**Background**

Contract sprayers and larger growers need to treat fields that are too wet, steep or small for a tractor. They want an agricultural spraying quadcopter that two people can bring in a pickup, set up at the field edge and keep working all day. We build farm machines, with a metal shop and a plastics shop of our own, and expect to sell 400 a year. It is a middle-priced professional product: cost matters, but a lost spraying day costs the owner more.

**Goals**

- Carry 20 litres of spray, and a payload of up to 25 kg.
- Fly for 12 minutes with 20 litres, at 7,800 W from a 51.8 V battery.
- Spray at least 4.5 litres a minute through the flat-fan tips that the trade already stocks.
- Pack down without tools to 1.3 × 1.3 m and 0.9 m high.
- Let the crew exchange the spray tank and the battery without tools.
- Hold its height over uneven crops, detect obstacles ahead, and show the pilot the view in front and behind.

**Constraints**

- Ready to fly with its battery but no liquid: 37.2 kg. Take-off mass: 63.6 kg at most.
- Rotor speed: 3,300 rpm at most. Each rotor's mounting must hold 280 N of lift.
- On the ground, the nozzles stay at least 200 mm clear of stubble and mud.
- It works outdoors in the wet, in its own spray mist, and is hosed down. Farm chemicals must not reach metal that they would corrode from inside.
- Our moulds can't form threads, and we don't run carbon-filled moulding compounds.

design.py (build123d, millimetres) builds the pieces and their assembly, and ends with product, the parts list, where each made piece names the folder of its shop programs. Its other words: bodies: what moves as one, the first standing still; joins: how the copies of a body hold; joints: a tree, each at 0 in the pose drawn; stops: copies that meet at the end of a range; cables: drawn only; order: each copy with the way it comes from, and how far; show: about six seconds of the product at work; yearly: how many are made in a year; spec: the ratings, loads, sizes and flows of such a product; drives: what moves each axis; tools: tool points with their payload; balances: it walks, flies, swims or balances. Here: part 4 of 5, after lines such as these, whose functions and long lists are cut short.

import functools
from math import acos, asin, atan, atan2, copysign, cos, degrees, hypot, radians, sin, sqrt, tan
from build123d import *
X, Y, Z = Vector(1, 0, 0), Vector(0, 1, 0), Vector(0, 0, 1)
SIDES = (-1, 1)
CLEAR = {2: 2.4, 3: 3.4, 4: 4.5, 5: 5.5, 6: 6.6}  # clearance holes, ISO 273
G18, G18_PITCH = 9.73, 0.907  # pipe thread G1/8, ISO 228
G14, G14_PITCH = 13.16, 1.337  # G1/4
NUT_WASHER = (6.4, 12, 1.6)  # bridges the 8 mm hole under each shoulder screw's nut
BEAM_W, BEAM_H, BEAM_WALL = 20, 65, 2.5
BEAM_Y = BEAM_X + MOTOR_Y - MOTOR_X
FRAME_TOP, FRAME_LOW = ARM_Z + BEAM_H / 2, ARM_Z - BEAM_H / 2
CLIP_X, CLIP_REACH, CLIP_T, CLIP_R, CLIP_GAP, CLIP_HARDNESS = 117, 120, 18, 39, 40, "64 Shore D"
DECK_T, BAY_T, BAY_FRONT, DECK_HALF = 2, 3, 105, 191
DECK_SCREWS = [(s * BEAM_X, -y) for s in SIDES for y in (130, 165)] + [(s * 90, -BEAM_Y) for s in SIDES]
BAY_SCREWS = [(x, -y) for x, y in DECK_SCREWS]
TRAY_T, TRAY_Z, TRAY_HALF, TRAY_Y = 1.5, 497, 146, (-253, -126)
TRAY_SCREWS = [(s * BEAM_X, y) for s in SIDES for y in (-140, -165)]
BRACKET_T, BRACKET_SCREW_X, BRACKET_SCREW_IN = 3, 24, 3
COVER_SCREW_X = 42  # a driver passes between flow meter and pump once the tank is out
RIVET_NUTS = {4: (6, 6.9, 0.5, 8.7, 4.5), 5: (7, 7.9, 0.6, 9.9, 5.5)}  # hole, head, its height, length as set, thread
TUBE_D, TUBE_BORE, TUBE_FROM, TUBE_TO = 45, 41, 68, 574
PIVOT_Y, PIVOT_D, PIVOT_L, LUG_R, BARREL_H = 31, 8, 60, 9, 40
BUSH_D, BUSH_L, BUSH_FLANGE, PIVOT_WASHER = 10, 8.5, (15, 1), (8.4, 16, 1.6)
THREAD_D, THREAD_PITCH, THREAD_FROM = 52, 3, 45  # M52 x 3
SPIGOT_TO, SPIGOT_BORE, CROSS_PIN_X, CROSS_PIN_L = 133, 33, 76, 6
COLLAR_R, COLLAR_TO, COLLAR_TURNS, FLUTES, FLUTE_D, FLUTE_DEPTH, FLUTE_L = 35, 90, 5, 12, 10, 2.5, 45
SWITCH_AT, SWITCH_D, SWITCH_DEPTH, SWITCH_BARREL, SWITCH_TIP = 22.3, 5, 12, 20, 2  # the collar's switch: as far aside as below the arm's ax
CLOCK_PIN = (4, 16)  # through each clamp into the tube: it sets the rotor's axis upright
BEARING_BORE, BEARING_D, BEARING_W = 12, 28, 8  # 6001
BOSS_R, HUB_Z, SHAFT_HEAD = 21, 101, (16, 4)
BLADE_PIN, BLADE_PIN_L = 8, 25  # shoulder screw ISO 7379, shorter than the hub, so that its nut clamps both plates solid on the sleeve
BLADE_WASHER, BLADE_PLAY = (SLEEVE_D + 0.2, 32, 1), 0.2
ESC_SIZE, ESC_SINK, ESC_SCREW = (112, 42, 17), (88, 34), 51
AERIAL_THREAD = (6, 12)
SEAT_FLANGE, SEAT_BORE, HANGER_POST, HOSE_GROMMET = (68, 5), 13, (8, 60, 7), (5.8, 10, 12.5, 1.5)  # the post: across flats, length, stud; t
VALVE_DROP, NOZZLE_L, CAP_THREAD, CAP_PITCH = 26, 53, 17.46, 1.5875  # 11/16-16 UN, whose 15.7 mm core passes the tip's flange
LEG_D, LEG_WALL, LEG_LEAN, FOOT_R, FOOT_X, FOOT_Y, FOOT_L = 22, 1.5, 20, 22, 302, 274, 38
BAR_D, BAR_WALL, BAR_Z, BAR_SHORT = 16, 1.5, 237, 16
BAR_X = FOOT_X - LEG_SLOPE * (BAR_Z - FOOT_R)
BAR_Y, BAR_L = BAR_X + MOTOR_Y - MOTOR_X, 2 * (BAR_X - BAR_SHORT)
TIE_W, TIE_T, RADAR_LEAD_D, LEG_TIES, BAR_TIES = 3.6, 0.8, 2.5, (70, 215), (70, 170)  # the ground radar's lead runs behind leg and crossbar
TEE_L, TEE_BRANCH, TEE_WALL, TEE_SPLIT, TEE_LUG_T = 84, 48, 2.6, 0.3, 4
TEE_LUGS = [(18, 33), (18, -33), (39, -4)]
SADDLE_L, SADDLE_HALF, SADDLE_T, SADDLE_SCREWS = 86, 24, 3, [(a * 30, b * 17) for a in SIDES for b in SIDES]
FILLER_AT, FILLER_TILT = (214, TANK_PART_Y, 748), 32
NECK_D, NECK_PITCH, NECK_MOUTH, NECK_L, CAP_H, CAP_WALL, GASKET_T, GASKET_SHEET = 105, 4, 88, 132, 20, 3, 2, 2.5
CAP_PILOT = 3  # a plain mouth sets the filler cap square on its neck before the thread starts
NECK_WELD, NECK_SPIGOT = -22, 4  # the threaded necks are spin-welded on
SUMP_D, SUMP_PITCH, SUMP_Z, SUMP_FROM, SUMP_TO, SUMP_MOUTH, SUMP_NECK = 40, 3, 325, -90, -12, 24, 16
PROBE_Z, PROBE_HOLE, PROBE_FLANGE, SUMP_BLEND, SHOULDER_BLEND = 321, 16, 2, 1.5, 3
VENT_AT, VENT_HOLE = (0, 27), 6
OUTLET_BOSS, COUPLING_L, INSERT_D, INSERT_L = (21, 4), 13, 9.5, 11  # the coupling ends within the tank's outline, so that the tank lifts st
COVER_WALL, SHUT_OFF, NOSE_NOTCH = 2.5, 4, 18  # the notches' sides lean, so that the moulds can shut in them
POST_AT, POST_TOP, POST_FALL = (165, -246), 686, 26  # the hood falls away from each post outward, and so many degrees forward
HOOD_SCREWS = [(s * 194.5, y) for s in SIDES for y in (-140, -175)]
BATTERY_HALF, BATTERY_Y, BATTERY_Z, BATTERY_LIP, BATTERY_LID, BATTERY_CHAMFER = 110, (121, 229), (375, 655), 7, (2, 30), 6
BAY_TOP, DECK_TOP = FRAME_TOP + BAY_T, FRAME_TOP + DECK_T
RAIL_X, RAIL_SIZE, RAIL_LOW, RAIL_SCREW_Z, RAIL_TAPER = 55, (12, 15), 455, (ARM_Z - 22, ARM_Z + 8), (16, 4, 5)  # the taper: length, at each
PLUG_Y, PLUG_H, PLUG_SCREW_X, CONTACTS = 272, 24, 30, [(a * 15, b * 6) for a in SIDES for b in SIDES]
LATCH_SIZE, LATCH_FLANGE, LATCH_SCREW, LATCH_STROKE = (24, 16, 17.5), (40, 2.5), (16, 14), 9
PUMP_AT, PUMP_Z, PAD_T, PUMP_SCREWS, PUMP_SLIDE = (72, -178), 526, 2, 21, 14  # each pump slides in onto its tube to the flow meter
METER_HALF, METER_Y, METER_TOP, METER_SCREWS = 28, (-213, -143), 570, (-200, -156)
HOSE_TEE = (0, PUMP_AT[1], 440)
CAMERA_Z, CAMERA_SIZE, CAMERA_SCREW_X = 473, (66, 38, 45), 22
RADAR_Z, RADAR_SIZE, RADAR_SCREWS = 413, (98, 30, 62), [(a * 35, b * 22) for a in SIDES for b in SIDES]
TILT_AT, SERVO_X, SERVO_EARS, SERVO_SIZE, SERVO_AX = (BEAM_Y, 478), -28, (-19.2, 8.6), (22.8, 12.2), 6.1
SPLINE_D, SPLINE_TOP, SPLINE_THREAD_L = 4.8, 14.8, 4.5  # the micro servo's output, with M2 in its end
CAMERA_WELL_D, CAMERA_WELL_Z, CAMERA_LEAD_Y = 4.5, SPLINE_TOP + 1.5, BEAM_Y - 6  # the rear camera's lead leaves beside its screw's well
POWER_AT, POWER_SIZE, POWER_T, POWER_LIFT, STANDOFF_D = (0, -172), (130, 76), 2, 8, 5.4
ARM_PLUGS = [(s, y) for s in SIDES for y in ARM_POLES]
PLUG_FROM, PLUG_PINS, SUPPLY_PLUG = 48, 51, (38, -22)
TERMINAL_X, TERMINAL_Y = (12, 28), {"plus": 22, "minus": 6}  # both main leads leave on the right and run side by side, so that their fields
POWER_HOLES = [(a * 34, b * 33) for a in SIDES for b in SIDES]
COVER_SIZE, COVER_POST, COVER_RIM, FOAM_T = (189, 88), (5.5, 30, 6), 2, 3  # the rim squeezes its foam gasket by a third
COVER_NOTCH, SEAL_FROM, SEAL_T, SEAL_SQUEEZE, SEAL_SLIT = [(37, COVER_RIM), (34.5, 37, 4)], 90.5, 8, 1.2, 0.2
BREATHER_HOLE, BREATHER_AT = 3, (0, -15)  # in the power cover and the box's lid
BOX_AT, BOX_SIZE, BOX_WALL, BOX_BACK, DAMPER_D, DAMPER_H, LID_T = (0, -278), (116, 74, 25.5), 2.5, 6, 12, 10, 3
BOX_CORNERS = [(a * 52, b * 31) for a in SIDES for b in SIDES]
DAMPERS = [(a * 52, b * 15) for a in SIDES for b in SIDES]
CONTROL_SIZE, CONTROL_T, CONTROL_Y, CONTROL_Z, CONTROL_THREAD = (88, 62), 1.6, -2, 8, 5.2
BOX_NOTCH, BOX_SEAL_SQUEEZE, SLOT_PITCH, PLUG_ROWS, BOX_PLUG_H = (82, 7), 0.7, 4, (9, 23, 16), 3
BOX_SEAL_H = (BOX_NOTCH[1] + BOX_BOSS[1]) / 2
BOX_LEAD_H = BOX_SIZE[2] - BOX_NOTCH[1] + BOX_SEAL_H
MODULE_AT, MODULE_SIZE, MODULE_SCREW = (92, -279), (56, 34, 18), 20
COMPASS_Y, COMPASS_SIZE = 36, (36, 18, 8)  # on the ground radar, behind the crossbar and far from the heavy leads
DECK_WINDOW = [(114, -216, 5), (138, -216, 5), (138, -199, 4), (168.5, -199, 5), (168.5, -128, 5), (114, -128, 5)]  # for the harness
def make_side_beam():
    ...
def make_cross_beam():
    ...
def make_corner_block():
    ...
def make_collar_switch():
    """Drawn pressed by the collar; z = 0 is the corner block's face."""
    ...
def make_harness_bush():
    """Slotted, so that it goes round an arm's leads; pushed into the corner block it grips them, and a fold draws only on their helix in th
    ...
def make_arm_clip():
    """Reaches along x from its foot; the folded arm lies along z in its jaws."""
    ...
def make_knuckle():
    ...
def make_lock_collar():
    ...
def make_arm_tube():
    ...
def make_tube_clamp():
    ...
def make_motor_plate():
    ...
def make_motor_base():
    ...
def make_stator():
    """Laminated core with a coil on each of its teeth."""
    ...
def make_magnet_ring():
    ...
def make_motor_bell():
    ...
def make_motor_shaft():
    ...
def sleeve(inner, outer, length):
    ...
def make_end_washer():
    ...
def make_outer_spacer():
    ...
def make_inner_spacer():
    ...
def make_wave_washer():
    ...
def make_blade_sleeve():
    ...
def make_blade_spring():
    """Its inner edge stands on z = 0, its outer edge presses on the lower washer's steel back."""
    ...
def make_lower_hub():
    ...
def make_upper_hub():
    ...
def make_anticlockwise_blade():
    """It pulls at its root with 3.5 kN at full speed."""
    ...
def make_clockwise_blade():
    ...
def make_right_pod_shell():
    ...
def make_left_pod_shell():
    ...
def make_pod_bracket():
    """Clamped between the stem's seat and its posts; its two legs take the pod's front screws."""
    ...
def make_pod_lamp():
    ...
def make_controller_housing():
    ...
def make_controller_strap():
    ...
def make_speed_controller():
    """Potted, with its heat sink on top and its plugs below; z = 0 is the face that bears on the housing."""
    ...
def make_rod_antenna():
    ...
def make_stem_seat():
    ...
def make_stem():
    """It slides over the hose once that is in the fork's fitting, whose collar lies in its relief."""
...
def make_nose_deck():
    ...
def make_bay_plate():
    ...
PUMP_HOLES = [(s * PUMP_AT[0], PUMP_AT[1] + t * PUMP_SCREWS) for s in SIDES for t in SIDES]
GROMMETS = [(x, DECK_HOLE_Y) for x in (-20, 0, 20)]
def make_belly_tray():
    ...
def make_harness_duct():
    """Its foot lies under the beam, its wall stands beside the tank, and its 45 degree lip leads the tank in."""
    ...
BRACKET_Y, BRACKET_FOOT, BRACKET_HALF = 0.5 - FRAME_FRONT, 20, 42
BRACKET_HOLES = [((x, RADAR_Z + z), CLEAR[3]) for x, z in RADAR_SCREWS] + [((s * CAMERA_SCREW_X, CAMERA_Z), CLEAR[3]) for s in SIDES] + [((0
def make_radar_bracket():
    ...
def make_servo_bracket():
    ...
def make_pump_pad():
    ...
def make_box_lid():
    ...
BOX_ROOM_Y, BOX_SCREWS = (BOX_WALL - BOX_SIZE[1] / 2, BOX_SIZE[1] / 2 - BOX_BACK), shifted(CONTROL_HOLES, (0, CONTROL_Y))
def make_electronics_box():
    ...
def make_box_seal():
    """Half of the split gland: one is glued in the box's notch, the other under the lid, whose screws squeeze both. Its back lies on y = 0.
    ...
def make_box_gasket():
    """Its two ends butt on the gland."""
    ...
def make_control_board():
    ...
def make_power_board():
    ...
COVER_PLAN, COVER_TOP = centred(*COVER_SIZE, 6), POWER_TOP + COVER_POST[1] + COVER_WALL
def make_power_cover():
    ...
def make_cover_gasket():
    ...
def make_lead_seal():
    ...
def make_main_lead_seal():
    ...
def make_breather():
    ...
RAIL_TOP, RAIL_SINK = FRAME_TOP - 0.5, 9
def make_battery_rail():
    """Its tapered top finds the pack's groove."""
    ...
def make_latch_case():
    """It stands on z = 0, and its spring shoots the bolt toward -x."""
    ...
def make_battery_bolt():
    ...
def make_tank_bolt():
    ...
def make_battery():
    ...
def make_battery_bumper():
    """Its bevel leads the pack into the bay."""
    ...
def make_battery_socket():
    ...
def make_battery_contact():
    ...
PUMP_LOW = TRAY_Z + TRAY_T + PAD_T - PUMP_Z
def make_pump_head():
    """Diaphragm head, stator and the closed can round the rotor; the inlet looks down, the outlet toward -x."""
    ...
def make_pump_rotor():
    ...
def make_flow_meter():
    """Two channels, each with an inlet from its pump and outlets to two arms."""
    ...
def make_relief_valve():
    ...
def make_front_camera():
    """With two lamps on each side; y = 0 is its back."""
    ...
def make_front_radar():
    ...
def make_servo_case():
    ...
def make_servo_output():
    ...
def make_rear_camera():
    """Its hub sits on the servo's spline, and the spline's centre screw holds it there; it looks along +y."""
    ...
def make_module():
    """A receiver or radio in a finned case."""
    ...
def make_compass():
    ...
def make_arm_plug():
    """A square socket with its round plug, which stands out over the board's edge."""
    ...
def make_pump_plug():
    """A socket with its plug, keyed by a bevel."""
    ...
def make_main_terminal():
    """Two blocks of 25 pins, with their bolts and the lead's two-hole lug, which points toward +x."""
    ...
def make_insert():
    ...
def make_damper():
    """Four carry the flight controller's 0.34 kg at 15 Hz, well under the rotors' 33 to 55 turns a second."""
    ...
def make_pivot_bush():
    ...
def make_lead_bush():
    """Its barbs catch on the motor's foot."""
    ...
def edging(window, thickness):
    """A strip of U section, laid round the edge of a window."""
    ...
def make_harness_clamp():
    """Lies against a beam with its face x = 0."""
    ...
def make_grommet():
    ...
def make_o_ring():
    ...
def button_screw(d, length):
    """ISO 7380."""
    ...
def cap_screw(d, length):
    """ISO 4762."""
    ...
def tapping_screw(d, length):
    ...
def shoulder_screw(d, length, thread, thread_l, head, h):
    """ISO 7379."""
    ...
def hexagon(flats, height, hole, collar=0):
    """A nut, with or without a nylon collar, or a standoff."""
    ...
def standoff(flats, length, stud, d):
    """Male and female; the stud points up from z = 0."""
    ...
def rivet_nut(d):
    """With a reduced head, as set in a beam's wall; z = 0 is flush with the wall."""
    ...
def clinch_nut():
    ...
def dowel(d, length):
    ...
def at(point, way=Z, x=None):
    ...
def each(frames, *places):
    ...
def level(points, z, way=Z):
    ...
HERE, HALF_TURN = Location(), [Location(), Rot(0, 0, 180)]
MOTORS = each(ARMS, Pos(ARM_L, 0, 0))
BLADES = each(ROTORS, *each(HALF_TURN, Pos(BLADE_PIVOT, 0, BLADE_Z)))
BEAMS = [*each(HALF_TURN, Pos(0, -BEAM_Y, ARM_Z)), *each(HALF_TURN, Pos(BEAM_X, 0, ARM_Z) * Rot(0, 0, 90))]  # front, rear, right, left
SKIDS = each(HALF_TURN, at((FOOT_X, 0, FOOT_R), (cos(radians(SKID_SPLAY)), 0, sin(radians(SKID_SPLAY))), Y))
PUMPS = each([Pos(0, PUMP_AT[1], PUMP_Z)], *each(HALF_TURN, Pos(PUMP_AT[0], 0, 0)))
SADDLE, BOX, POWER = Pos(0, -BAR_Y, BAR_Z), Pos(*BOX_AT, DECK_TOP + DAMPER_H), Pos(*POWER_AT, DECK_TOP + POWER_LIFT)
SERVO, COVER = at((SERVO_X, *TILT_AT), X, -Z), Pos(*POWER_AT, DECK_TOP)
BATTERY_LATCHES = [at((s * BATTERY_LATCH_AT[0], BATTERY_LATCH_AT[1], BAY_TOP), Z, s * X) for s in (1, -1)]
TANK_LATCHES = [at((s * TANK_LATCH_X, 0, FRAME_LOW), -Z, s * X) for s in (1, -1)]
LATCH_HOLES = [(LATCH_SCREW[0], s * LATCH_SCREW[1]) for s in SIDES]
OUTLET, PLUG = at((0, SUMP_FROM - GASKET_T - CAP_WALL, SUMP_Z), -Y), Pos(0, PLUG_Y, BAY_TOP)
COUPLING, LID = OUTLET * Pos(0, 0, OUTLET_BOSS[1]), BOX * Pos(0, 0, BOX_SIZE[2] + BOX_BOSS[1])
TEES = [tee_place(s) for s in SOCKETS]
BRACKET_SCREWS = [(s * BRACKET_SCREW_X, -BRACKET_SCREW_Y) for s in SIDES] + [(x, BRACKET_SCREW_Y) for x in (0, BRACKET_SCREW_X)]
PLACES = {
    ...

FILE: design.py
    "Skid": SKIDS, "Foot half": each(SKIDS, *[at((s * FOOT_Y, 0, 0), Vector(0, cos(radians(SKID_SPLAY)), sin(radians(SKID_SPLAY))) * t, X) for s in SIDES for t in SIDES]),
    "Crossbar": each(HALF_TURN, at((BAR_SHORT - BAR_X, -BAR_Y, BAR_Z), X, -Z)), "Front tee half": TEES, "Back tee half": TEES,
    "Tee screw": each(TEES, *level(TEE_LUGS, TEE_SPLIT + TEE_LUG_T)),
    "Leg tie": [TEES[1] * at((0, y, 0), Y, Z) for y in LEG_TIES], "Crossbar tie": [TEES[1] * at(TEE_WAY * along, TEE_WAY, Z) for along in BAR_TIES],
    "Radar saddle": [SADDLE], "Ground radar": [SADDLE * Pos(0, 0, -BAR_D / 2)], "Saddle screw": each([SADDLE], *level(SADDLE_SCREWS, SADDLE_LOW + SADDLE_T)),
    "Compass": [SADDLE * Pos(0, COMPASS_Y, -BAR_D / 2)],
    "Tank": [HERE], "Filler neck": [FILLER.location * Pos(0, 0, NECK_WELD)], "Outlet neck": [at((0, SUMP_FROM + SUMP_NECK, SUMP_Z), -Y)],
    "Filler cap": [FILLER.location], "Cap gasket": [FILLER.location * Pos(0, 0, -CAP_WALL - GASKET_SHEET)], "Tether ring": [at(FILLER_AT, FILLER.z_dir, Y.cross(FILLER.z_dir))],
    "Outlet cap": [OUTLET], "Strainer": [OUTLET * Pos(0, 0, -CAP_WALL)], "Probe grommet": [at((0, SUMP_TO, PROBE_Z), Y)], "Level probe": [at((0, SUMP_TO, PROBE_Z), Y)], "Suction tee": [Pos(HOSE_TEE)],
    "Vent valve": [FILLER.location * Pos(*VENT_AT)], "Tether screw": [FILLER.location * Pos(0, 0, 6)],
    "Outlet coupling": [COUPLING], "Hose insert": [COUPLING * Pos(0, 0, COUPLING_L)],
    "Tank latch": TANK_LATCHES, "Tank bolt": TANK_LATCHES, "Tank latch screw": each(TANK_LATCHES, *level(LATCH_HOLES, LATCH_FLANGE[1])),
    "Belly tray": [HERE], "Grommet": level(GROMMETS, TRAY_Z + TRAY_T),
    "Tray screw": level(TRAY_SCREWS, FRAME_LOW - TRAY_T, -Z), "Pump pad": each(PUMPS, Pos(0, 0, PUMP_LOW - PAD_T)), "Pump head": PUMPS, "Pump rotor": PUMPS,
    "Pump screw": level(PUMP_HOLES, TRAY_Z, -Z), "Flow meter": [HERE], "Meter screw": level([(0, y) for y in METER_SCREWS], TRAY_Z, -Z), "Relief valve": [at((0, METER_Y[0], PUMP_Z), -Y, -Z)],
    "Nose deck": [Pos(0, 0, FRAME_TOP)], "Bay plate": [Pos(0, 0, FRAME_TOP)], "Deck screw": level(DECK_SCREWS, DECK_TOP) + level(BAY_SCREWS, BAY_TOP),
    "Deck edging": [Pos(0, 0, FRAME_TOP), at((0, 0, DECK_TOP), -Z, -X)], "Slot edging": [Pos(0, 0, FRAME_TOP)], "Bay edging": [Pos(0, 0, FRAME_TOP), at((0, 0, BAY_TOP), -Z, -X)],
    "Board standoff": level(shifted(POWER_HOLES, POWER_AT), FRAME_TOP), "Power board": [POWER], "Cover post": each([POWER], *level(POWER_HOLES, POWER_T, -Z)),
    "Cover gasket": [COVER], "Lead seal": [COVER * at((-SEAL_FROM - SEAL_T, 0, 0), X, Y)], "Main lead seal": [COVER * at((SEAL_FROM, 0, 0), X, Y)],
    "Power cover": [COVER], "Power cover screw": each([COVER], *level(POWER_HOLES, COVER_TOP)),
    "Breather": [COVER * Pos(*BREATHER_AT, COVER_TOP), LID * Pos(*BREATHER_AT, LID_T)],
    "Arm plug": [POWER * at((s * PLUG_FROM, y, POWER_T), Z, s * X) for s, y in ARM_PLUGS], "Pump plug": [POWER * at((s * PLUG_FROM, 0, POWER_T), Z, s * X) for s in SIDES],
    "Main terminal": [POWER * Pos(0, y, POWER_T) for y in TERMINAL_Y.values()],
    "Damper": level(shifted(DAMPERS, BOX_AT), DECK_TOP), "Damper screw": level(shifted(DAMPERS, BOX_AT), FRAME_TOP, -Z),
    "Electronics box": [BOX], "Flight control board": [BOX * Pos(0, CONTROL_Y, CONTROL_Z)], "Control board screw": each([BOX], *level(BOX_SCREWS, CONTROL_Z + CONTROL_T)),
    "Box seal": [BOX * at((0, BOX_ROOM_Y[1] + BOX_BACK / 2, BOX_LEAD_H + s * (BOX_SEAL_H + BOX_SEAL_SQUEEZE)), s * Y, X) for s in SIDES],
    "Box gasket": [BOX * Pos(0, 0, BOX_SIZE[2])], "Box lid": [LID], "Lid screw": each([LID], *level(BOX_CORNERS, LID_T)),
    "RTK receiver": [Pos(-MODULE_AT[0], MODULE_AT[1], DECK_TOP)], "Radio": [Pos(*MODULE_AT, DECK_TOP)], "Module screw": level(MODULE_SCREWS, FRAME_TOP, -Z),
    "Hood": [HERE], "Hood insert": level(HOOD_SCREWS, DECK_TOP, -Z), "Hood screw": level(HOOD_SCREWS, FRAME_TOP, -Z),
    "RTK antenna": [Pos(s * POST_AT[0], POST_AT[1], POST_TOP) for s in SIDES], "Antenna nut": [at((s * POST_AT[0], POST_AT[1], POST_TOP - COVER_WALL), -Z) for s in SIDES],
    "Fascia": [HERE], "Tail cover": [HERE], "Cover insert": each(BEAMS[:2], *[at((s * COVER_SCREW_X, -BEAM_W / 2, 0), Y) for s in SIDES]),
    "Cover screw": each(BEAMS[:2], *[at((s * COVER_SCREW_X, BEAM_WALL - BEAM_W / 2, 0), Y) for s in SIDES]),
    "Radar bracket": [HERE], "Servo bracket": [HERE], "Bracket screw": level(BRACKET_SCREWS, FRAME_LOW - BRACKET_T, -Z),
    "Front camera": [Pos(0, BRACKET_Y, CAMERA_Z)], "Front radar": [Pos(0, BRACKET_Y, RADAR_Z)],
    "Sensor screw": [at((x, BRACKET_Y + BRACKET_T, z), Y) for (x, z), d in BRACKET_HOLES if d == CLEAR[3]],
    "Servo case": [SERVO], "Servo output": [SERVO], "Rear camera": [SERVO], "Servo screw": each([SERVO], *[Pos(x, 0, 2.5) for x in SERVO_EARS]), "Camera screw": [SERVO * Pos(0, 0, CAMERA_WELL_Z)],
    "Battery rail": [Pos(s * RAIL_X, BEAM_Y - BEAM_W / 2, 0) for s in SIDES],
    "Rail screw": [at((s * RAIL_X, BEAM_Y - BEAM_W / 2 - RAIL_SIZE[1] + RAIL_SINK, z), -Y) for s in SIDES for z in RAIL_SCREW_Z],
    "Battery socket": [PLUG], "Battery contact": each([PLUG], *level(CONTACTS, PLUG_H)),
    "Battery socket screw": level([(s * PLUG_SCREW_X, PLUG_Y) for s in SIDES], FRAME_TOP, -Z), "Battery": [HERE],
    "Battery bumper": [at((a * (BATTERY_HALF + out), BATTERY_Y[b > 0] + b * out, z), up * Z, a * X if a * b * up > 0 else b * Y)
                       for z, up, out in ((BATTERY_Z[0], 1, 0), (BATTERY_Z[1], -1, BATTERY_LID[0])) for a in SIDES for b in SIDES],
    "Battery latch": BATTERY_LATCHES, "Battery bolt": BATTERY_LATCHES,
    "Latch screw": each(BATTERY_LATCHES, *level(LATCH_HOLES, LATCH_FLANGE[1])), "Latch nut": each(BATTERY_LATCHES, *level(LATCH_HOLES, -BAY_T, -Z)),
}


if __name__ == "__main__":
    def copies(name, piece):
        return [place * piece for place in PLACES[name]]

    assembly = Compound(children=[
        *copies("Corner block", make_corner_block()),  # Corner block
        *copies("Cross beam", make_cross_beam()),  # Cross beam
        *copies("Side beam", make_side_beam()),  # Side beam
        *copies("Arm clip", make_arm_clip()),  # Arm clip
        *copies("Beam screw", button_screw(5, 16)),  # Beam screw
        *copies("Clip screw", button_screw(5, 16)),  # Clip screw
        *copies("Harness clamp", make_harness_clamp()),  # Harness clamp
        *copies("Harness duct", make_harness_duct()),  # Harness duct
        *copies("Duct screw", button_screw(4, 12)),  # Duct screw
        *copies("Harness bush", make_harness_bush()),  # Harness bush
        *copies("Rivet nut M5", rivet_nut(5)),  # Rivet nut M5
        *copies("Rivet nut M4", rivet_nut(4)),  # Rivet nut M4
        *copies("Knuckle", make_knuckle()),  # Knuckle
        *copies("Arm tube", make_arm_tube()),  # Arm tube
        *copies("Cross pin", dowel(4, CROSS_PIN_L)),  # Cross pin
        *copies("Pivot bush", make_pivot_bush()),  # Pivot bush
        *copies("Pivot washer", sleeve(*PIVOT_WASHER)),  # Pivot washer
        *copies("Pivot screw", shoulder_screw(PIVOT_D, PIVOT_L, 6, 11, 13, 5.5)),  # Pivot screw
        *copies("Pivot nut washer", sleeve(*NUT_WASHER)),  # Pivot nut washer
        *copies("Pivot nut", hexagon(10, 5.2, 6, 1.8)),  # Pivot nut
        *copies("Lock collar", make_lock_collar()),  # Lock collar
        *copies("Collar O-ring", make_o_ring()),  # Collar O-ring
        *copies("Collar switch", make_collar_switch()),  # Collar switch
        *copies("Tube clamp", make_tube_clamp()),  # Tube clamp
        *copies("Clamp screw", cap_screw(4, 20)),  # Clamp screw
        *copies("Clocking pin", dowel(*CLOCK_PIN)),  # Clocking pin
        *copies("Motor plate", make_motor_plate()),  # Motor plate
        *copies("Plate screw", button_screw(5, 16)),  # Plate screw
        *copies("Motor base", make_motor_base()),  # Motor base
        *copies("Motor screw", cap_screw(5, 20)),  # Motor screw
        *copies("Motor stator", make_stator()),  # Motor stator
        *copies("Lead bush", make_lead_bush()),  # Lead bush
        *copies("Bearing outer ring", sleeve(17.2, BEARING_D, BEARING_W)),  # Bearing outer ring
        *copies("Bearing inner ring", sleeve(BEARING_BORE, 17.1, BEARING_W)),  # Bearing inner ring
        *copies("Outer spacer", make_outer_spacer()),  # Outer spacer
        *copies("Inner spacer", make_inner_spacer()),  # Inner spacer
        *copies("Wave washer", make_wave_washer()),  # Wave washer
        *copies("Motor bell", make_motor_bell()),  # Motor bell
        *copies("Magnet ring", make_magnet_ring()),  # Magnet ring
        *copies("Motor shaft", make_motor_shaft()),  # Motor shaft
        *copies("End washer", make_end_washer()),  # End washer
        *copies("End screw", button_screw(5, 12)),  # End screw
        *copies("Lower hub", make_lower_hub()),  # Lower hub
        *copies("Upper hub", make_upper_hub()),  # Upper hub
        *copies("Hub screw", button_screw(4, 35)),  # Hub screw
        *copies("Anticlockwise propeller blade", make_anticlockwise_blade()),  # Anticlockwise propeller blade
        *copies("Clockwise propeller blade", make_clockwise_blade()),  # Clockwise propeller blade
        *copies("Blade sleeve", make_blade_sleeve()),  # Blade sleeve
        *copies("Blade spring", make_blade_spring()),  # Blade spring
        *copies("Blade washer", sleeve(*BLADE_WASHER)),  # Blade washer
        *copies("Blade screw", shoulder_screw(BLADE_PIN, BLADE_PIN_L, 6, 11, 13, 5.5)),  # Blade screw
        *copies("Blade nut washer", sleeve(*NUT_WASHER)),  # Blade nut washer
        *copies("Blade nut", hexagon(10, 5.2, 6, 1.8)),  # Blade nut
        *copies("Right pod shell", make_right_pod_shell()),  # Right pod shell
        *copies("Left pod shell", make_left_pod_shell()),  # Left pod shell
        *copies("Pod lamp", make_pod_lamp()),  # Pod lamp
        *copies("Pod bracket", make_pod_bracket()),  # Pod bracket
        *copies("Pod nut", clinch_nut()),  # Pod nut
        *copies("Pod screw", button_screw(3, 8)),  # Pod screw
        *copies("Controller housing", make_controller_housing()),  # Controller housing
        *copies("Controller strap", make_controller_strap()),  # Controller strap
        *copies("Speed controller", make_speed_controller()),  # Speed controller
        *copies("Controller screw", button_screw(3, 8)),  # Controller screw
        *copies("Strap screw", tapping_screw(3.5, 16)),  # Strap screw
        *copies("Rod antenna", make_rod_antenna()),  # Rod antenna
        *copies("Hanger post", make_hanger_post()),  # Hanger post
        *copies("Hanger screw", button_screw(5, 16)),  # Hanger screw
        *copies("Stem seat", make_stem_seat()),  # Stem seat
        *copies("Hose grommet", make_hose_grommet()),  # Hose grommet
        *copies("Hose elbow", make_elbow()),  # Hose elbow
        *copies("Stem", make_stem()),  # Stem
        *copies("Stem screw", button_screw(3, 5)),  # Stem screw
        *copies("Nozzle fork", make_nozzle_fork()),  # Nozzle fork
        *copies("Branch tee", make_branch_tee()),  # Branch tee
        *copies("Hose cartridge", make_cartridge()),  # Hose cartridge
        *copies("Nozzle body", make_nozzle_body()),  # Nozzle body
        *copies("Nozzle cap", make_nozzle_cap()),  # Nozzle cap
        *copies("Spray tip", make_spray_tip()),  # Spray tip
        *copies("Tip seal", sleeve(6, TIP_FLANGE[0], TIP_SEAL_SHEET)),  # Tip seal
        *copies("Leg socket", make_leg_socket()),  # Leg socket
        *copies("Socket screw", cap_screw(5, 70)),  # Socket screw
        *copies("Pinch screw", cap_screw(4, 16)),  # Pinch screw
        *copies("Skid", make_skid()),  # Skid
        *copies("Foot half", make_foot_half()),  # Foot half
        *copies("Crossbar", make_crossbar()),  # Crossbar
        *copies("Front tee half", make_front_tee_half()),  # Front tee half
        *copies("Back tee half", make_back_tee_half()),  # Back tee half
        *copies("Tee screw", tapping_screw(2.9, 13)),  # Tee screw
        *copies("Leg tie", cable_tie(LEG_D)),  # Leg tie
        *copies("Crossbar tie", cable_tie(BAR_D)),  # Crossbar tie
        *copies("Radar saddle", make_radar_saddle()),  # Radar saddle
        *copies("Ground radar", make_ground_radar()),  # Ground radar
        *copies("Saddle screw", button_screw(3, 8)),  # Saddle screw
        *copies("Compass", make_compass()),  # Compass
        *copies("Tank", make_tank()),  # Tank
        *copies("Filler neck", make_filler_neck()),  # Filler neck
        *copies("Outlet neck", make_outlet_neck()),  # Outlet neck
        *copies("Filler cap", make_filler_cap()),  # Filler cap
        *copies("Cap gasket", make_cap_gasket()),  # Cap gasket
        *copies("Tether ring", make_tether_ring()),  # Tether ring
        *copies("Outlet cap", make_outlet_cap()),  # Outlet cap
        *copies("Outlet coupling", make_outlet_coupling()),  # Outlet coupling
        *copies("Hose insert", make_hose_insert()),  # Hose insert
        *copies("Strainer", make_strainer()),  # Strainer
        *copies("Probe grommet", make_probe_grommet()),  # Probe grommet
        *copies("Level probe", make_level_probe()),  # Level probe
        *copies("Suction tee", make_suction_tee()),  # Suction tee
        *copies("Vent valve", make_vent_valve()),  # Vent valve
        *copies("Tether screw", tapping_screw(2.9, 6.5)),  # Tether screw
        *copies("Tank latch", make_latch_case()),  # Tank latch
        *copies("Tank bolt", make_tank_bolt()),  # Tank bolt
        *copies("Tank latch screw", button_screw(4, 12)),  # Tank latch screw
        *copies("Belly tray", make_belly_tray()),  # Belly tray
        *copies("Grommet", make_grommet()),  # Grommet
        *copies("Tray screw", button_screw(4, 12)),  # Tray screw
        *copies("Pump pad", make_pump_pad()),  # Pump pad
        *copies("Pump head", make_pump_head()),  # Pump head
        *copies("Pump rotor", make_pump_rotor()),  # Pump rotor
        *copies("Pump screw", button_screw(4, 10)),  # Pump screw
        *copies("Flow meter", make_flow_meter()),  # Flow meter
        *copies("Meter screw", button_screw(4, 8)),  # Meter screw
        *copies("Relief valve", make_relief_valve()),  # Relief valve
        *copies("Nose deck", make_nose_deck()),  # Nose deck
        *copies("Bay plate", make_bay_plate()),  # Bay plate
        *copies("Deck screw", button_screw(4, 12)),  # Deck screw
        *copies("Deck edging", edging(DECK_WINDOW, DECK_T)),  # Deck edging
        *copies("Slot edging", edging(DECK_SLOT, DECK_T)),  # Slot edging
        *copies("Bay edging", edging(BAY_WINDOW, BAY_T)),  # Bay edging
        *copies("Board standoff", sleeve(3, STANDOFF_D, DECK_T + POWER_LIFT)),  # Board standoff
        *copies("Power board", make_power_board()),  # Power board
        *copies("Cover post", standoff(*COVER_POST, 3)),  # Cover post
        *copies("Cover gasket", make_cover_gasket()),  # Cover gasket
        *copies("Lead seal", make_lead_seal()),  # Lead seal
        *copies("Main lead seal", make_main_lead_seal()),  # Main lead seal
        *copies("Power cover", make_power_cover()),  # Power cover
        *copies("Power cover screw", button_screw(3, 8)),  # Power cover screw
        *copies("Breather", make_breather()),  # Breather
        *copies("Arm plug", make_arm_plug()),  # Arm plug
        *copies("Pump plug", make_pump_plug()),  # Pump plug
        *copies("Main terminal", make_main_terminal()),  # Main terminal
        *copies("Damper", make_damper()),  # Damper
        *copies("Damper screw", button_screw(4, 6)),  # Damper screw
        *copies("Electronics box", make_electronics_box()),  # Electronics box
        *copies("Flight control board", make_control_board()),  # Flight control board
        *copies("Control board screw", button_screw(3, 6)),  # Control board screw
        *copies("Box seal", make_box_seal()),  # Box seal

        *copies("Box gasket", make_box_gasket()),  # Box gasket
        *copies("Box lid", make_box_lid()),  # Box lid
        *copies("Lid screw", button_screw(3, 10)),  # Lid screw
        *copies("RTK receiver", make_module()),  # RTK receiver
        *copies("Radio", make_module()),  # Radio
        *copies("Module screw", button_screw(3, 8)),  # Module screw
        *copies("Hood", make_hood()),  # Hood
        *copies("Hood insert", make_insert()),  # Hood insert
        *copies("Hood screw", button_screw(4, 8)),  # Hood screw
        *copies("RTK antenna", make_rtk_antenna()),  # RTK antenna
        *copies("Antenna nut", hexagon(13, 4, 8)),  # Antenna nut
        *copies("Fascia", make_fascia()),  # Fascia
        *copies("Tail cover", make_tail_cover()),  # Tail cover
        *copies("Cover insert", make_insert()),  # Cover insert
        *copies("Cover screw", button_screw(4, 10)),  # Cover screw
        *copies("Radar bracket", make_radar_bracket()),  # Radar bracket
        *copies("Servo bracket", make_servo_bracket()),  # Servo bracket
        *copies("Bracket screw", button_screw(4, 12)),  # Bracket screw
        *copies("Front camera", make_front_camera()),  # Front camera
        *copies("Front radar", make_front_radar()),  # Front radar
        *copies("Sensor screw", button_screw(3, 8)),  # Sensor screw
        *copies("Servo case", make_servo_case()),  # Servo case
        *copies("Servo output", make_servo_output()),  # Servo output
        *copies("Rear camera", make_rear_camera()),  # Rear camera
        *copies("Servo screw", cap_screw(2, 5)),  # Servo screw
        *copies("Camera screw", cap_screw(2, 5)),  # Camera screw
        *copies("Battery rail", make_battery_rail()),  # Battery rail
        *copies("Rail screw", button_screw(4, 16)),  # Rail screw
        *copies("Battery socket", make_battery_socket()),  # Battery socket
        *copies("Battery contact", make_battery_contact()),  # Battery contact
        *copies("Battery socket screw", button_screw(4, 10)),  # Battery socket screw
        *copies("Battery", make_battery()),  # Battery
        *copies("Battery bumper", make_battery_bumper()),  # Battery bumper
        *copies("Battery latch", make_latch_case()),  # Battery latch
        *copies("Battery bolt", make_battery_bolt()),  # Battery bolt
        *copies("Latch screw", button_screw(4, 12)),  # Latch screw
        *copies("Latch nut", hexagon(7, 3.2, 4, 1.8)),  # Latch nut
    ])

BLACK, GRAPHITE, NYLON, GREY, WHITE = "#1f1f21 anodised aluminium", "#353638 anodised aluminium", "#222224 plastic", "#8e8f92 plastic", "#d8d9db plastic"
MADE = {
    "Corner block": ("aluminium 6061-T6", BLACK),
    "Cross beam": ("aluminium 6061-T6", GRAPHITE),
    "Side beam": ("aluminium 6061-T6", GRAPHITE),
    "Arm clip": ("TPU", "#47484b plastic"),
    "Harness duct": ("aluminium 5052-H32", BLACK),
    "Harness bush": ("rubber EPDM", "black rubber"),
    "Knuckle": ("aluminium 6061-T6", BLACK),
    "Lock collar": ("aluminium 6061-T6", GRAPHITE),
    "Tube clamp": ("aluminium 6061-T6", BLACK),
    "Motor plate": ("aluminium 6061-T6", BLACK),
    "Motor base": ("aluminium 6061-T6", BLACK),
    "Motor bell": ("aluminium 6061-T6", BLACK),
    "Motor shaft": ("stainless steel 303", "stainless steel"),
    "End washer": ("stainless steel 303", "stainless steel"),
    "Lower hub": ("aluminium 6061-T6", BLACK),
    "Upper hub": ("aluminium 6061-T6", BLACK),
    "Anticlockwise propeller blade": ("PA6-GF30", NYLON),
    "Clockwise propeller blade": ("PA6-GF30", NYLON),
    "Blade sleeve": ("stainless steel 303", "stainless steel"),
    "Right pod shell": ("ASA", GREY),
    "Left pod shell": ("ASA", GREY),
    "Pod bracket": ("aluminium 5052-H32", BLACK),
    "Controller housing": ("PA6-GF30", NYLON),
    "Controller strap": ("PA6-GF30", NYLON),
    "Stem seat": ("aluminium 6061-T6", "aluminium"),
    "Stem": ("aluminium 6061-T6", BLACK),
    "Nozzle fork": ("PA6-GF30", "#47484b plastic"),
    "Leg socket": ("aluminium 6061-T6", BLACK),
    "Skid": ("aluminium 6061-T6", GRAPHITE),
    "Foot half": ("rubber EPDM", "black rubber"),
    "Crossbar": ("aluminium 6061-T6", GRAPHITE),
    "Front tee half": ("PA6-GF30", NYLON),
    "Back tee half": ("PA6-GF30", NYLON),
    "Radar saddle": ("PA6-GF30", NYLON),
    "Tank": ("HDPE", WHITE),
    "Filler cap": ("PP", NYLON),
    "Cap gasket": ("rubber EPDM", "black rubber"),
    "Tether ring": ("rubber EPDM", "black rubber"),
    "Outlet cap": ("PP", WHITE),
    "Belly tray": ("aluminium 5052-H32", "light grey paint"),
    "Pump pad": ("rubber EPDM", "black rubber"),
    "Nose deck": ("aluminium 5052-H32", BLACK),
    "Bay plate": ("aluminium 5052-H32", BLACK),
    "Power board": ("FR4", "green plastic"),
    "Electronics box": ("aluminium 6061-T6", BLACK),
    "Flight control board": ("FR4", "green plastic"),
    "Box lid": ("aluminium 5052-H32", BLACK),
    "Box gasket": ("foam", "black rubber"),
    "Box seal": ("rubber EPDM", "black rubber"),
    "Power cover": ("PC-ABS V0", NYLON),
    "Cover gasket": ("foam", "black rubber"),
    "Lead seal": ("rubber EPDM", "black rubber"),
    "Main lead seal": ("rubber EPDM", "black rubber"),
    "Hood": ("ASA", WHITE),
    "Fascia": ("ASA", WHITE),
    "Tail cover": ("ASA", WHITE),
    "Radar bracket": ("aluminium 5052-H32", BLACK),
    "Servo bracket": ("aluminium 5052-H32", BLACK),
    "Battery rail": ("acetal (POM)", NYLON),
    "Outer spacer": ("aluminium 6061-T6", "aluminium"),
    "Inner spacer": ("stainless steel 303", "stainless steel"),
    "Filler neck": ("HDPE", WHITE),
    "Outlet neck": ("HDPE", WHITE),
}
SCREWS = {
    "ISO4762 M2x5": ["Servo screw", "Camera screw"],
    "ISO4762 M4x16": ["Pinch screw"],
    "ISO4762 M4x20": ["Clamp screw"],
    "ISO4762 M5x20": ["Motor screw"],
    "ISO4762 M5x70": ["Socket screw"],
    "ISO7380 M3x5": ["Stem screw"],
    "ISO7380 M3x6": ["Control board screw"],
    "ISO7380 M3x8": ["Pod screw", "Controller screw", "Saddle screw", "Power cover screw", "Module screw", "Sensor screw"],
    "ISO7380 M3x10": ["Lid screw"],
    "ISO7380 M4x10": ["Pump screw", "Cover screw", "Battery socket screw"],
    "ISO7380 M4x12": ["Tray screw", "Duct screw", "Deck screw", "Bracket screw", "Latch screw", "Tank latch screw"],
    "ISO7380 M4x16": ["Rail screw"],
    "ISO7380 M4x35": ["Hub screw"],
    "ISO7380 M4x6": ["Damper screw"],
    "ISO7380 M4x8": ["Meter screw", "Hood screw"],
    "ISO7380 M5x12": ["End screw"],
    "ISO7380 M5x16": ["Beam screw", "Clip screw", "Plate screw", "Hanger screw"],
    "TAPPING 2.9x13": ["Tee screw"],
    "TAPPING 2.9x6.5": ["Tether screw"],
    "TAPPING 3.5x16": ["Strap screw"],
}


def male(d, pitch, start, end):
    return {"male": True, "d": d, "pitch": pitch, "from": list(start), "to": list(end)}


def female(d, pitch, start, end):
    return {**male(d, pitch, start, end), "male": False}


def tapped(d, starts, reach):
    return [female(d, {2: 0.4, 3: 0.5, 4: 0.7, 5: 0.8}[d], p, Vector(p) + reach) for p in starts]


def standoff_threads(length, stud, d):
    thread = tapped(d, [(0, 0, -length)], 2.5 * d * Z)
    return thread + [male(d, thread[0]["pitch"], (0, 0, 0), (0, 0, stud))]


def unit(name, material, finish, grams, threads=None):
    return {"bought": name, "material": material, "finish": finish, "grams": grams, **({"threads": threads} if threads else {})}


def screw_lock(name, size):
    """Liquid thread lock would crack the plastic covers and the radars' cases."""
    if size.startswith("TAPPING") or name == "Latch screw":
        return ""
    if name == "Power cover screw":
        return " with nylon patch and sealing ring"
    return " with nylon patch" if name in ("Pod screw", "Stem screw", "Hood screw", "Cover screw", "Saddle screw", "Sensor screw") else " with thread lock"


# The blades are sized for glass-filled nylon as it is when moist and sun-warm (E 4.5, G 1.3 GPa): 38 MPa in the neck and 58 MPa in the eye at full speed, 23 and 36 in hover;
MOTOR_KIT = "frameless brushless outrunner motor 9624, 85 KV, 52 V, 4500 W peak, coated windings"
PUMP = "enclosed brushless motor 52 V 60 W with driver and diaphragm pump head, 2.7 L/min at 4.5 bar"
SERVO_NAME = "waterproof hobby servo micro 13 g, metal gears, 0.18 N m, with potentiometer"
PACK = "lithium battery pack 14S 51.8 V 30 Ah in a hard case, with BMS protection, thermistor, fuse, switch and pre-charge"
SOCKET = "two-pole blade socket 500 A, two blades a pole, sealed, with signal pins"
BATTERY_LATCH, TANK_LATCH = (f"spring slam latch with hold-open catch, 8 N, stroke 9, {bolt}, stainless" for bolt in ("short bolt", "long reversed bolt"))
QUICK_COUPLING = "quick coupling G1/4 with O-ring, shut-off valve and thumb latch, and its insert for 9 mm hose"
G18_STUD = [male(G18, G18_PITCH, (0, 0, 0), (0, 0, -6))]
BOUGHT = {
    "Arm tube": unit("carbon fibre tube 45 x 41, cut and drilled", "carbon fibre", "#2c2d2f plastic", 205),
    "Cross pin": unit("spring pin ISO 8752 4 x 6, stainless", "stainless steel 304", "stainless steel", 0.4),
    "Clocking pin": unit("spring pin ISO 8752 4 x 16, stainless", "stainless steel 304", "stainless steel", 1),
    "Pivot bush": unit("flanged composite bush 8 x 10 x 9.5, flange 15, stainless back, PTFE lining", "stainless steel 316", "stainless steel", 2.8),
    "Pivot washer": {"bought": "ISO7089 M8", "material": "stainless steel 304", "finish": "blackened steel"},
    "Pivot screw": unit("shoulder screw ISO 7379 8 x 60 M6, stainless", "stainless steel 304", "blackened steel", 31, [male(6, 1, (0, 0, -PIVOT_L), (0, 0, -PIVOT_L - 11))]),
    "Blade screw": unit("shoulder screw ISO 7379 8 x 25 M6, stainless", "stainless steel 304", "blackened steel", 17, [male(6, 1, (0, 0, -BLADE_PIN_L), (0, 0, -BLADE_PIN_L - 11))]),
    **{name: {"bought": f"ISO10511 M{d}", "material": "stainless steel 304", "finish": "blackened steel"} for name, d in (("Pivot nut", 6), ("Blade nut", 6), ("Latch nut", 4))},
    **{f"Rivet nut M{d}": {**unit(f"blind rivet nut M{d}, reduced head, sheet 0.5-3, steel", "zinc steel", "zinc steel", grams, tapped(d, [(0, 0, -RIVET_NUTS[d][3])], RIVET_NUTS[d][4] * Z)), "set": True}
       for d, grams in ((4, 1.1), (5, 1.6))},
    "Hanger post": unit("male-female hexagon standoff M5 x 60 + 7, aluminium, anodised", "aluminium", "aluminium", 8.8, standoff_threads(*HANGER_POST[1:], 5)),
    "Wave washer": {**unit("wave spring washer for bearing 6001, 27.6 x 23 x 0.3, 40 N", "stainless spring steel 301", "stainless steel", 0.4), "flexible": True},
    "Collar O-ring": {"bought": "ORING 44.7x2", "material": "rubber EPDM"},
    "Collar switch": unit("sealed plunger switch IP67, M5 barrel, normally open, with plugged tail, set with thread lock", "stainless steel 304", "stainless steel", 5, [male(SWITCH_D, 0.8, (0, 0, 0), (0, 0, -SWITCH_DEPTH))]),
    "Motor stator": unit(MOTOR_KIT, "electrical steel and copper", "copper", 610),
    "Magnet ring": unit(MOTOR_KIT, "steel and NdFeB magnets", BLACK, 345),
    "Bearing outer ring": {"bought": "BEARING 6001"}, "Bearing inner ring": {"bought": "BEARING 6001"},  # 2RS, C3
    "Blade washer": unit("composite thrust washer 12.2 x 32 x 1, stainless back, PTFE face", "stainless steel 316", NYLON, 4.5),
    "Blade spring": {**unit("disc spring DIN 2093 C, 25 x 12.2 x 0.7, 600 N, stainless", "stainless spring steel 301", "stainless steel", 2), "flexible": True},
    **{name: {"bought": "ISO7089 M6 300 HV", "material": "stainless steel 304", "finish": "blackened steel"} for name in ("Pivot nut washer", "Blade nut washer")},
    "Pod lamp": unit("LED position lamp 12 V 1 W, sealed", "PC", "#c9d6df plastic", 9),
    "Pod nut": {"bought": "CLINCH M3", "material": "stainless steel 304", "finish": "stainless steel"},
    "Speed controller": unit("potted sensorless brushless speed controller 14S 150 A, PWM throttle, CAN telemetry, 12 V lamp outlet, with heat sink and sealed plugs for all leads", "aluminium", BLACK, 200, tapped(3, [(s * ESC_SCREW, 0, 0) for s in SIDES], -8 * Z)),
    "Rod antenna": unit("rod antenna 2.4 GHz, M6 base", "TPU", NYLON, 10, [male(AERIAL_THREAD[0], 1, (0, 0, 0), (0, 0, AERIAL_THREAD[1]))]),
    "Hose elbow": unit("push-in reducing elbow, 8 mm to 6 mm tube, 10 bar", "acetal (POM)", NYLON, 6),  # stands on the stem's hose, which the grommet grips
    "Hose grommet": {**unit("tapered push-in rubber grommet for a 10 mm hole, 10 x 6, 2 mm panel", "rubber EPDM", "black rubber", 0.5), "flexible": True},
    "Branch tee": unit("push-in branch tee M6 with O-ring, 6 mm tube, swivelling, 10 bar", "acetal (POM)", "#3c4a9a plastic", 8, [male(6, 1, (0, 0, 0), (0, -4, 0))]),
    "Hose cartridge": unit("barbed push-in cartridge with O-ring, 6 mm tube, 10 bar", "acetal (POM)", "#3c4a9a plastic", 2),
    "Nozzle body": unit("nozzle body G1/8 and 11/16-16 UN with O-ring and anti-drip diaphragm valve", "acetal (POM)", "#47484b plastic", 26,
                        [male(G18, G18_PITCH, (0, 0, 0), (0, 0, 6)), male(CAP_THREAD, CAP_PITCH, (0, 0, -NOZZLE_L), (0, 0, 10 - NOZZLE_L))]),
    "Nozzle cap": unit("nozzle cap 11/16-16 UN", "acetal (POM)", "#0c9c74 plastic", 5, [female(CAP_THREAD, CAP_PITCH, (0, 0, NOZZLE_CAP[0]), (0, 0, -1))]),
    "Spray tip": unit("flat fan spray tip 110-015", "acetal (POM)", "#0c9c74 plastic", 1.5),
    "Tip seal": unit("flat seal 6 x 15 x 1.5", "rubber EPDM", "black rubber", 0.3),
    "Ground radar": unit("terrain radar 24 GHz, 12 V 2 W, CAN, with loop-through socket", "PC", NYLON, 110, tapped(3, [(*p, 0) for p in SADDLE_SCREWS], -8 * Z)),
    "Compass": unit("potted three-axis compass, 12 V 0.2 W, CAN, self-adhesive", "PC", NYLON, 9),
    "Strainer": unit("basket strainer, 50 mesh, with sealing rim", "rubber EPDM", "stainless steel", 8),
    "Vent valve": unit("duckbill valve for a 6 mm hole", "rubber EPDM", "black rubber", 0.4),
    "Outlet coupling": unit(QUICK_COUPLING, "PP", WHITE, 9, [male(G14, G14_PITCH, (0, 0, 0), (0, 0, -6.5))]), "Hose insert": unit(QUICK_COUPLING, "PP", WHITE, 3),
    "Tank latch": unit(TANK_LATCH, "stainless steel 304", "blackened steel", 24), "Tank bolt": unit(TANK_LATCH, "stainless steel 304", "blackened steel", 20),
    **{name: {**unit("cable tie 3.6 x 100, UV-proof nylon", "PA6", NYLON, 0.4), "flexible": True} for name in ("Leg tie", "Crossbar tie")},
    "Level probe": unit("hydrostatic level sensor 12 V, push-in, barbed, with sealed M8 plug", "stainless steel 316", NYLON, 25),
    "Probe grommet": unit("top-hat tank seal for a 16 mm hole", "rubber EPDM", "black rubber", 1.5),
    "Suction tee": unit("push-in reducing tee, 12 mm to 8 mm tube", "acetal (POM)", "#47484b plastic", 16),  # hangs in its three hoses
    "Pump head": unit(PUMP, "PA6-GF30", NYLON, 300, tapped(4, [(0, s * PUMP_SCREWS, PUMP_LOW) for s in SIDES], 9 * Z)),
    "Pump rotor": unit(PUMP, "steel", BLACK, 70),
    "Flow meter": unit("two-channel electromagnetic flow meter with divider and bleed port, 12 V 1 W", "PA6-GF30", NYLON, 220,
                       tapped(4, [(0, y, TRAY_Z + TRAY_T) for y in METER_SCREWS], 9 * Z) + [female(G18, G18_PITCH, (0, METER_Y[0], PUMP_Z), (0, METER_Y[0] + 8, PUMP_Z))]),
    "Relief valve": unit("solenoid air relief valve G1/8 with O-ring, 12 V 3 W", "stainless steel 304", NYLON, 45, G18_STUD),
    "Board standoff": unit("self-clinching standoff M3 x 10, barrel 5.4, through thread, stainless", "stainless steel 304", "stainless steel", 1.3, tapped(3, [(0, 0, 0)], (DECK_T + POWER_LIFT) * Z)),
    "Cover post": unit("male-female hexagon standoff M3 x 30 + 6, stainless, with thread sealant", "stainless steel 304", "stainless steel", 6, standoff_threads(*COVER_POST[1:], 3)),
    "Breather": unit("self-adhesive membrane vent on a polyester ring, 10 mm, IP67", "PET", WHITE, 0.1),
    "Arm plug": unit("single-pole right-angle board socket with its round latching plug, keyed by pole, 7 mm contact, 70 A, 150 A peak", "PA6", "#e0b020 plastic", 14),
    "Pump plug": unit("XT30 right-angle socket with its plug, 30 A", "PA6", "#e0b020 plastic", 3),
    "Main terminal": unit("pair of M6 press-fit board terminals, 25 pins and 250 A each, with bolts and two-hole 25 mm2 lug", "brass", "tin", 56),
    "Damper": unit("silicone gel mount 12 x 10, 0.7 N/mm, M4 stud and M4 hole", "silicone", "#c9d6df rubber", 3, [male(4, 0.7, (0, 0, DAMPER_H), (0, 0, DAMPER_H + 8)), female(4, 0.7, (0, 0, 0), (0, 0, 5))]),
    "RTK receiver": unit("dual-antenna RTK GNSS receiver, 12 V 2 W", "aluminium", BLACK, 55, tapped(3, [(s * MODULE_SCREW, 0, 0) for s in SIDES], 8 * Z)),
    "Radio": unit("control and video radio 2.4 GHz with outside antennas, 12 V 4 W", "aluminium", BLACK, 55, tapped(3, [(s * MODULE_SCREW, 0, 0) for s in SIDES], 8 * Z)),
    "Hood insert": {"bought": "INSERT M4x8"}, "Cover insert": {"bought": "INSERT M4x8"},
    "RTK antenna": unit("helical GNSS antenna, M8 stud", "ASA", NYLON, 18, [male(8, 1.25, (0, 0, 0), (0, 0, -10))]), "Antenna nut": {"bought": "ISO4035 M8"},
    "Front camera": unit("720p camera with searchlights, 12 V 10 W", "aluminium", BLACK, 120, tapped(3, [(s * CAMERA_SCREW_X, 0, 0) for s in SIDES], -8 * Y)),
    "Front radar": unit("obstacle radar 24 GHz, 1 to 20 m, 12 V 3 W, CAN", "PC", "#4a4b4e plastic", 170, tapped(3, [(x, 0, z) for x, z in RADAR_SCREWS], -8 * Y)),
    "Servo case": unit(SERVO_NAME, "PA6-GF30", NYLON, 12.7), "Servo output": unit(SERVO_NAME, "brass", "brass", 0.7, tapped(2, [(0, 0, SPLINE_TOP)], -SPLINE_THREAD_L * Z)),
    "Rear camera": unit("720p camera with splined hub and screw well, 12 V 1 W", "aluminium", BLACK, 22),
    "Battery socket": unit(SOCKET, "PA6-GF30", NYLON, 110, tapped(4, [(s * PLUG_SCREW_X, 0, 0) for s in SIDES], 9 * Z)), "Battery contact": unit(SOCKET, "brass", "brass", 9),
    "Battery": unit(PACK, "aluminium", "#6d6c6c paint", 10920), "Battery bumper": unit(PACK, "rubber EPDM", "black rubber", 10),
    "Battery latch": unit(BATTERY_LATCH, "stainless steel 304", "blackened steel", 24), "Battery bolt": unit(BATTERY_LATCH, "stainless steel 304", "blackened steel", 14),
    "Grommet": {**unit("tapered push-in rubber grommet for a 14 mm hole, 14 x 10, 1.5 mm panel", "rubber EPDM", "black rubber", 1), "flexible": True},
    "Harness clamp": unit("self-adhesive flat cable clamp 11 x 41, nylon", "PA6", NYLON, 1),
    **{name: {**unit("rubber edge strip, U section, cut to length", "rubber EPDM", "black rubber", 1.5), "flexible": True} for name in ("Deck edging", "Slot edging", "Bay edging")},
    "Lead bush": {**unit("nylon snap bush for a 13 mm hole", "PA6", NYLON, 0.5), "flexible": True},
}
THREADS = {
    "Knuckle": [male(THREAD_D, THREAD_PITCH, (THREAD_FROM, 0, 0), (TUBE_FROM, 0, 0))],
    "Lock collar": [female(THREAD_D, THREAD_PITCH, (0, 0, THREAD_FROM), (0, 0, TUBE_FROM))],
    "Filler neck": [male(NECK_D, NECK_PITCH, (0, 0, NECK_TOP - NECK_WELD), (0, 0, 0))],
    "Outlet neck": [male(SUMP_D, SUMP_PITCH, (0, 0, SUMP_NECK), (0, 0, 0))],
    "Filler cap": [female(NECK_D, NECK_PITCH, (0, 0, CAP_PILOT - CAP_H), (0, 0, NECK_TOP - NECK_PITCH))],
    "Outlet cap": [female(SUMP_D, SUMP_PITCH, (0, 0, -OUTLET_CAP_H), (0, 0, NECK_TOP - SUMP_PITCH)), female(G14, G14_PITCH, (0, 0, OUTLET_BOSS[1]), (0, 0, -CAP_WALL))],
}
SPECIFIED = {**{name: {"threads": threads} for name, threads in THREADS.items()}, "Arm clip": {"hardness": CLIP_HARDNESS}, "Box seal": {"hardness": "40 Shore A"}}


def of(piece, k=0, among=1):
    """The copies of a piece that belong to the k-th of so many like groups."""
    count = len(PLACES[piece]) // among
    return [f"{piece}-{k * count + i + 1}" for i in range(count)]


def on_arm(k, *pieces):
    return [name for piece in pieces for name in of(piece, k, 4)]


def point(frame, *p):
    return (frame * Pos(*p)).position


def way(frame, direction):
    return point(frame, direction) - frame.position


def blade_name(n):
    return f"{'Clockwise' if n // 2 % 2 else 'Anticlockwise'} propeller blade-{n // 4 * 2 + n % 2 + 1}"


CORNERS = ("front left", "front right", "rear right", "rear left")
ARM_PIECES = ["Knuckle", "Arm tube", "Cross pin", "Pivot bush", "Tube clamp", "Clamp screw", "Clocking pin", "Motor plate", "Plate screw", "Motor base", "Motor screw", "Motor stator", "Lead bush", "Bearing outer ring", "Outer spacer", "Wave washer",
              "Right pod shell", "Left pod shell", "Pod lamp", "Pod bracket", "Pod nut", "Pod screw", "Controller housing", "Controller strap", "Speed controller", "Controller screw", "Strap screw",
              "Hanger post", "Hanger screw", "Stem seat", "Hose grommet", "Hose elbow", "Stem", "Stem screw", "Nozzle fork", "Branch tee", "Hose cartridge", "Nozzle body", "Nozzle cap", "Spray tip", "Tip seal"]
ROTOR_PIECES = ["Motor bell", "Magnet ring", "Motor shaft", "Bearing inner ring", "Inner spacer", "End washer", "End screw", "Lower hub", "Upper hub", "Hub screw", "Blade sleeve", "Blade spring", "Blade washer", "Blade screw", "Blade nut washer", "Blade nut"]
UNLOCKED, BLADE_FOLD, BLADES_STOWED, OUT_OF_THE_WAY, TOP_RPM = 360 * COLLAR_TURNS, (-106.3, 112.5), (92, -80), 80, 3300
FOLDS, CLIP_OF = (END_FOLD, SIDE_FOLD) * 2, (1, 3, 2, 4)
bodies, joins, joints, stops, drives = {"frame": []}, [], [], [], []


def join(how, ones, others):
    """Joins copies in pairs; a single other goes with all of the ones."""
    joins.extend([a, others[i * len(others) // len(ones)], how] for i, a in enumerate(ones))


def stowed(k):
    """Collar loose and blades laid back along the arm."""
    return {f"{CORNERS[k]} collar": UNLOCKED, f"{CORNERS[k]} blade 1": BLADES_STOWED[0], f"{CORNERS[k]} blade 2": BLADES_STOWED[1]}


for k, (corner, arm) in enumerate(zip(CORNERS, ARMS)):
    a, n, following = functools.partial(on_arm, k), k + 1, (k + 1) % 4
    bodies[f"{corner} arm"] = a(*ARM_PIECES) + of("Rod antenna")[k:k + 1]
    bodies[f"{corner} collar"], bodies[f"{corner} rotor"] = a("Lock collar", "Collar O-ring"), a(*ROTOR_PIECES)
    joints += [
        {"name": f"{corner} fold", "type": "hinge", "on": "frame", "moves": f"{corner} arm", "at": point(arm, 0, PIVOT_Y, 0), "axis": Z, "range": [0, FOLDS[k]],
         "after": {**stowed(k), **stowed(following), f"{CORNERS[following]} fold": OUT_OF_THE_WAY}, "holds_by": a("Lock collar", "Corner block")},
        {"name": f"{corner} collar", "type": "screw", "on": f"{corner} arm", "moves": f"{corner} collar", "at": arm.position, "axis": way(arm, X), "pitch": THREAD_PITCH, "range": [0, 360 * (TUBE_FROM - THREAD_FROM) / THREAD_PITCH],
         "comes_out": True, "holds_by": a("Collar O-ring", "Arm tube")},
        {"name": f"{corner} rotor", "type": "hinge", "on": f"{corner} arm", "moves": f"{corner} rotor", "at": point(MOTORS[k], 0, 0, HUB_Z), "axis": Z * (-1) ** k}]
    stops += [{"joint": f"{corner} fold", "at": 0, "between": a("Knuckle", "Corner block")}, {"joint": f"{corner} fold", "at": FOLDS[k], "between": [f"Arm tube-{n}", f"Arm clip-{CLIP_OF[k]}"]}]
    drives.append({"joint": f"{corner} rotor", "by": a("Motor stator", "Magnet ring"), "rated": 8, "peak": 13, "speed": 6 * TOP_RPM})
    for i in range(2):
        name = f"{corner} blade {i + 1}"
        bodies[name] = [blade_name(2 * k + i)]
        joints.append({"name": name, "type": "hinge", "on": f"{corner} rotor", "moves": name, "at": BLADES[2 * k + i].position, "axis": Z, "range": sorted(end * (-1) ** k for end in BLADE_FOLD),
                       "holds_by": [a("Blade washer")[2 * i + 1], *bodies[name]]})
        stops += [{"joint": name, "at": end, "between": a("Lower hub") + bodies[name]} for end in joints[-1]["range"]]
for i, side in enumerate(("right", "left")):
    bodies[f"{side} pump"] = of("Pump rotor", i, 2)
    joints.append({"name": f"{side} pump", "type": "hinge", "on": "frame", "moves": f"{side} pump", "at": PUMPS[i].position, "axis": way(PUMPS[i], X)})
    for held in ("Battery", "Tank"):  # the spring inside each latch keeps its bolt shot
        name, place, pair = f"{side} {held.lower()} latch", PLACES[f"{held} latch"][i], of(f"{held} bolt", i, 2) + of(f"{held} latch", i, 2)
        bodies[name] = pair[:1]
        joints.append({"name": name, "type": "slide", "on": "frame", "moves": name, "at": place.position, "axis": way(place, X), "range": [0, LATCH_STROKE], "holds_by": pair})
        stops += [{"joint": name, "at": end, "between": pair} for end in (0, LATCH_STROKE)]
    drives.append({"joint": f"{side} pump", "by": of("Pump head", i, 2) + of("Pump rotor", i, 2), "rated": 0.12, "peak": 0.3, "speed": 6 * 4000})
bodies["rear camera"], bodies["hose insert"], bodies["filler cap"] = ["Servo output-1", "Rear camera-1", "Camera screw-1"], ["Hose insert-1"], ["Filler cap-1", "Cap gasket-1", "Vent valve-1", "Tether screw-1"]
joints += [{"name": "camera tilt", "type": "hinge", "on": "frame", "moves": "rear camera", "at": SERVO.position, "axis": -X, "range": [0, 90]},
           {"name": "filler cap", "type": "screw", "on": "frame", "moves": "filler cap", "at": FILLER_AT, "axis": FILLER.z_dir, "pitch": NECK_PITCH, "range": [0, 360 * (CAP_H - CAP_PILOT + NECK_TOP) / NECK_PITCH], "comes_out": True, "holds_by": ["Cap gasket-1", "Filler neck-1"]},
           {"name": "suction hose", "type": "slide", "on": "frame", "moves": "hose insert", "at": COUPLING.position, "axis": -Y, "range": [0, INSERT_L], "comes_out": True, "holds_by": ["Hose insert-1", "Outlet coupling-1"]}]
drives.append({"joint": "camera tilt", "by": ["Servo case-1", "Servo output-1"], "rated": 0.06, "peak": 0.18, "speed": 400})
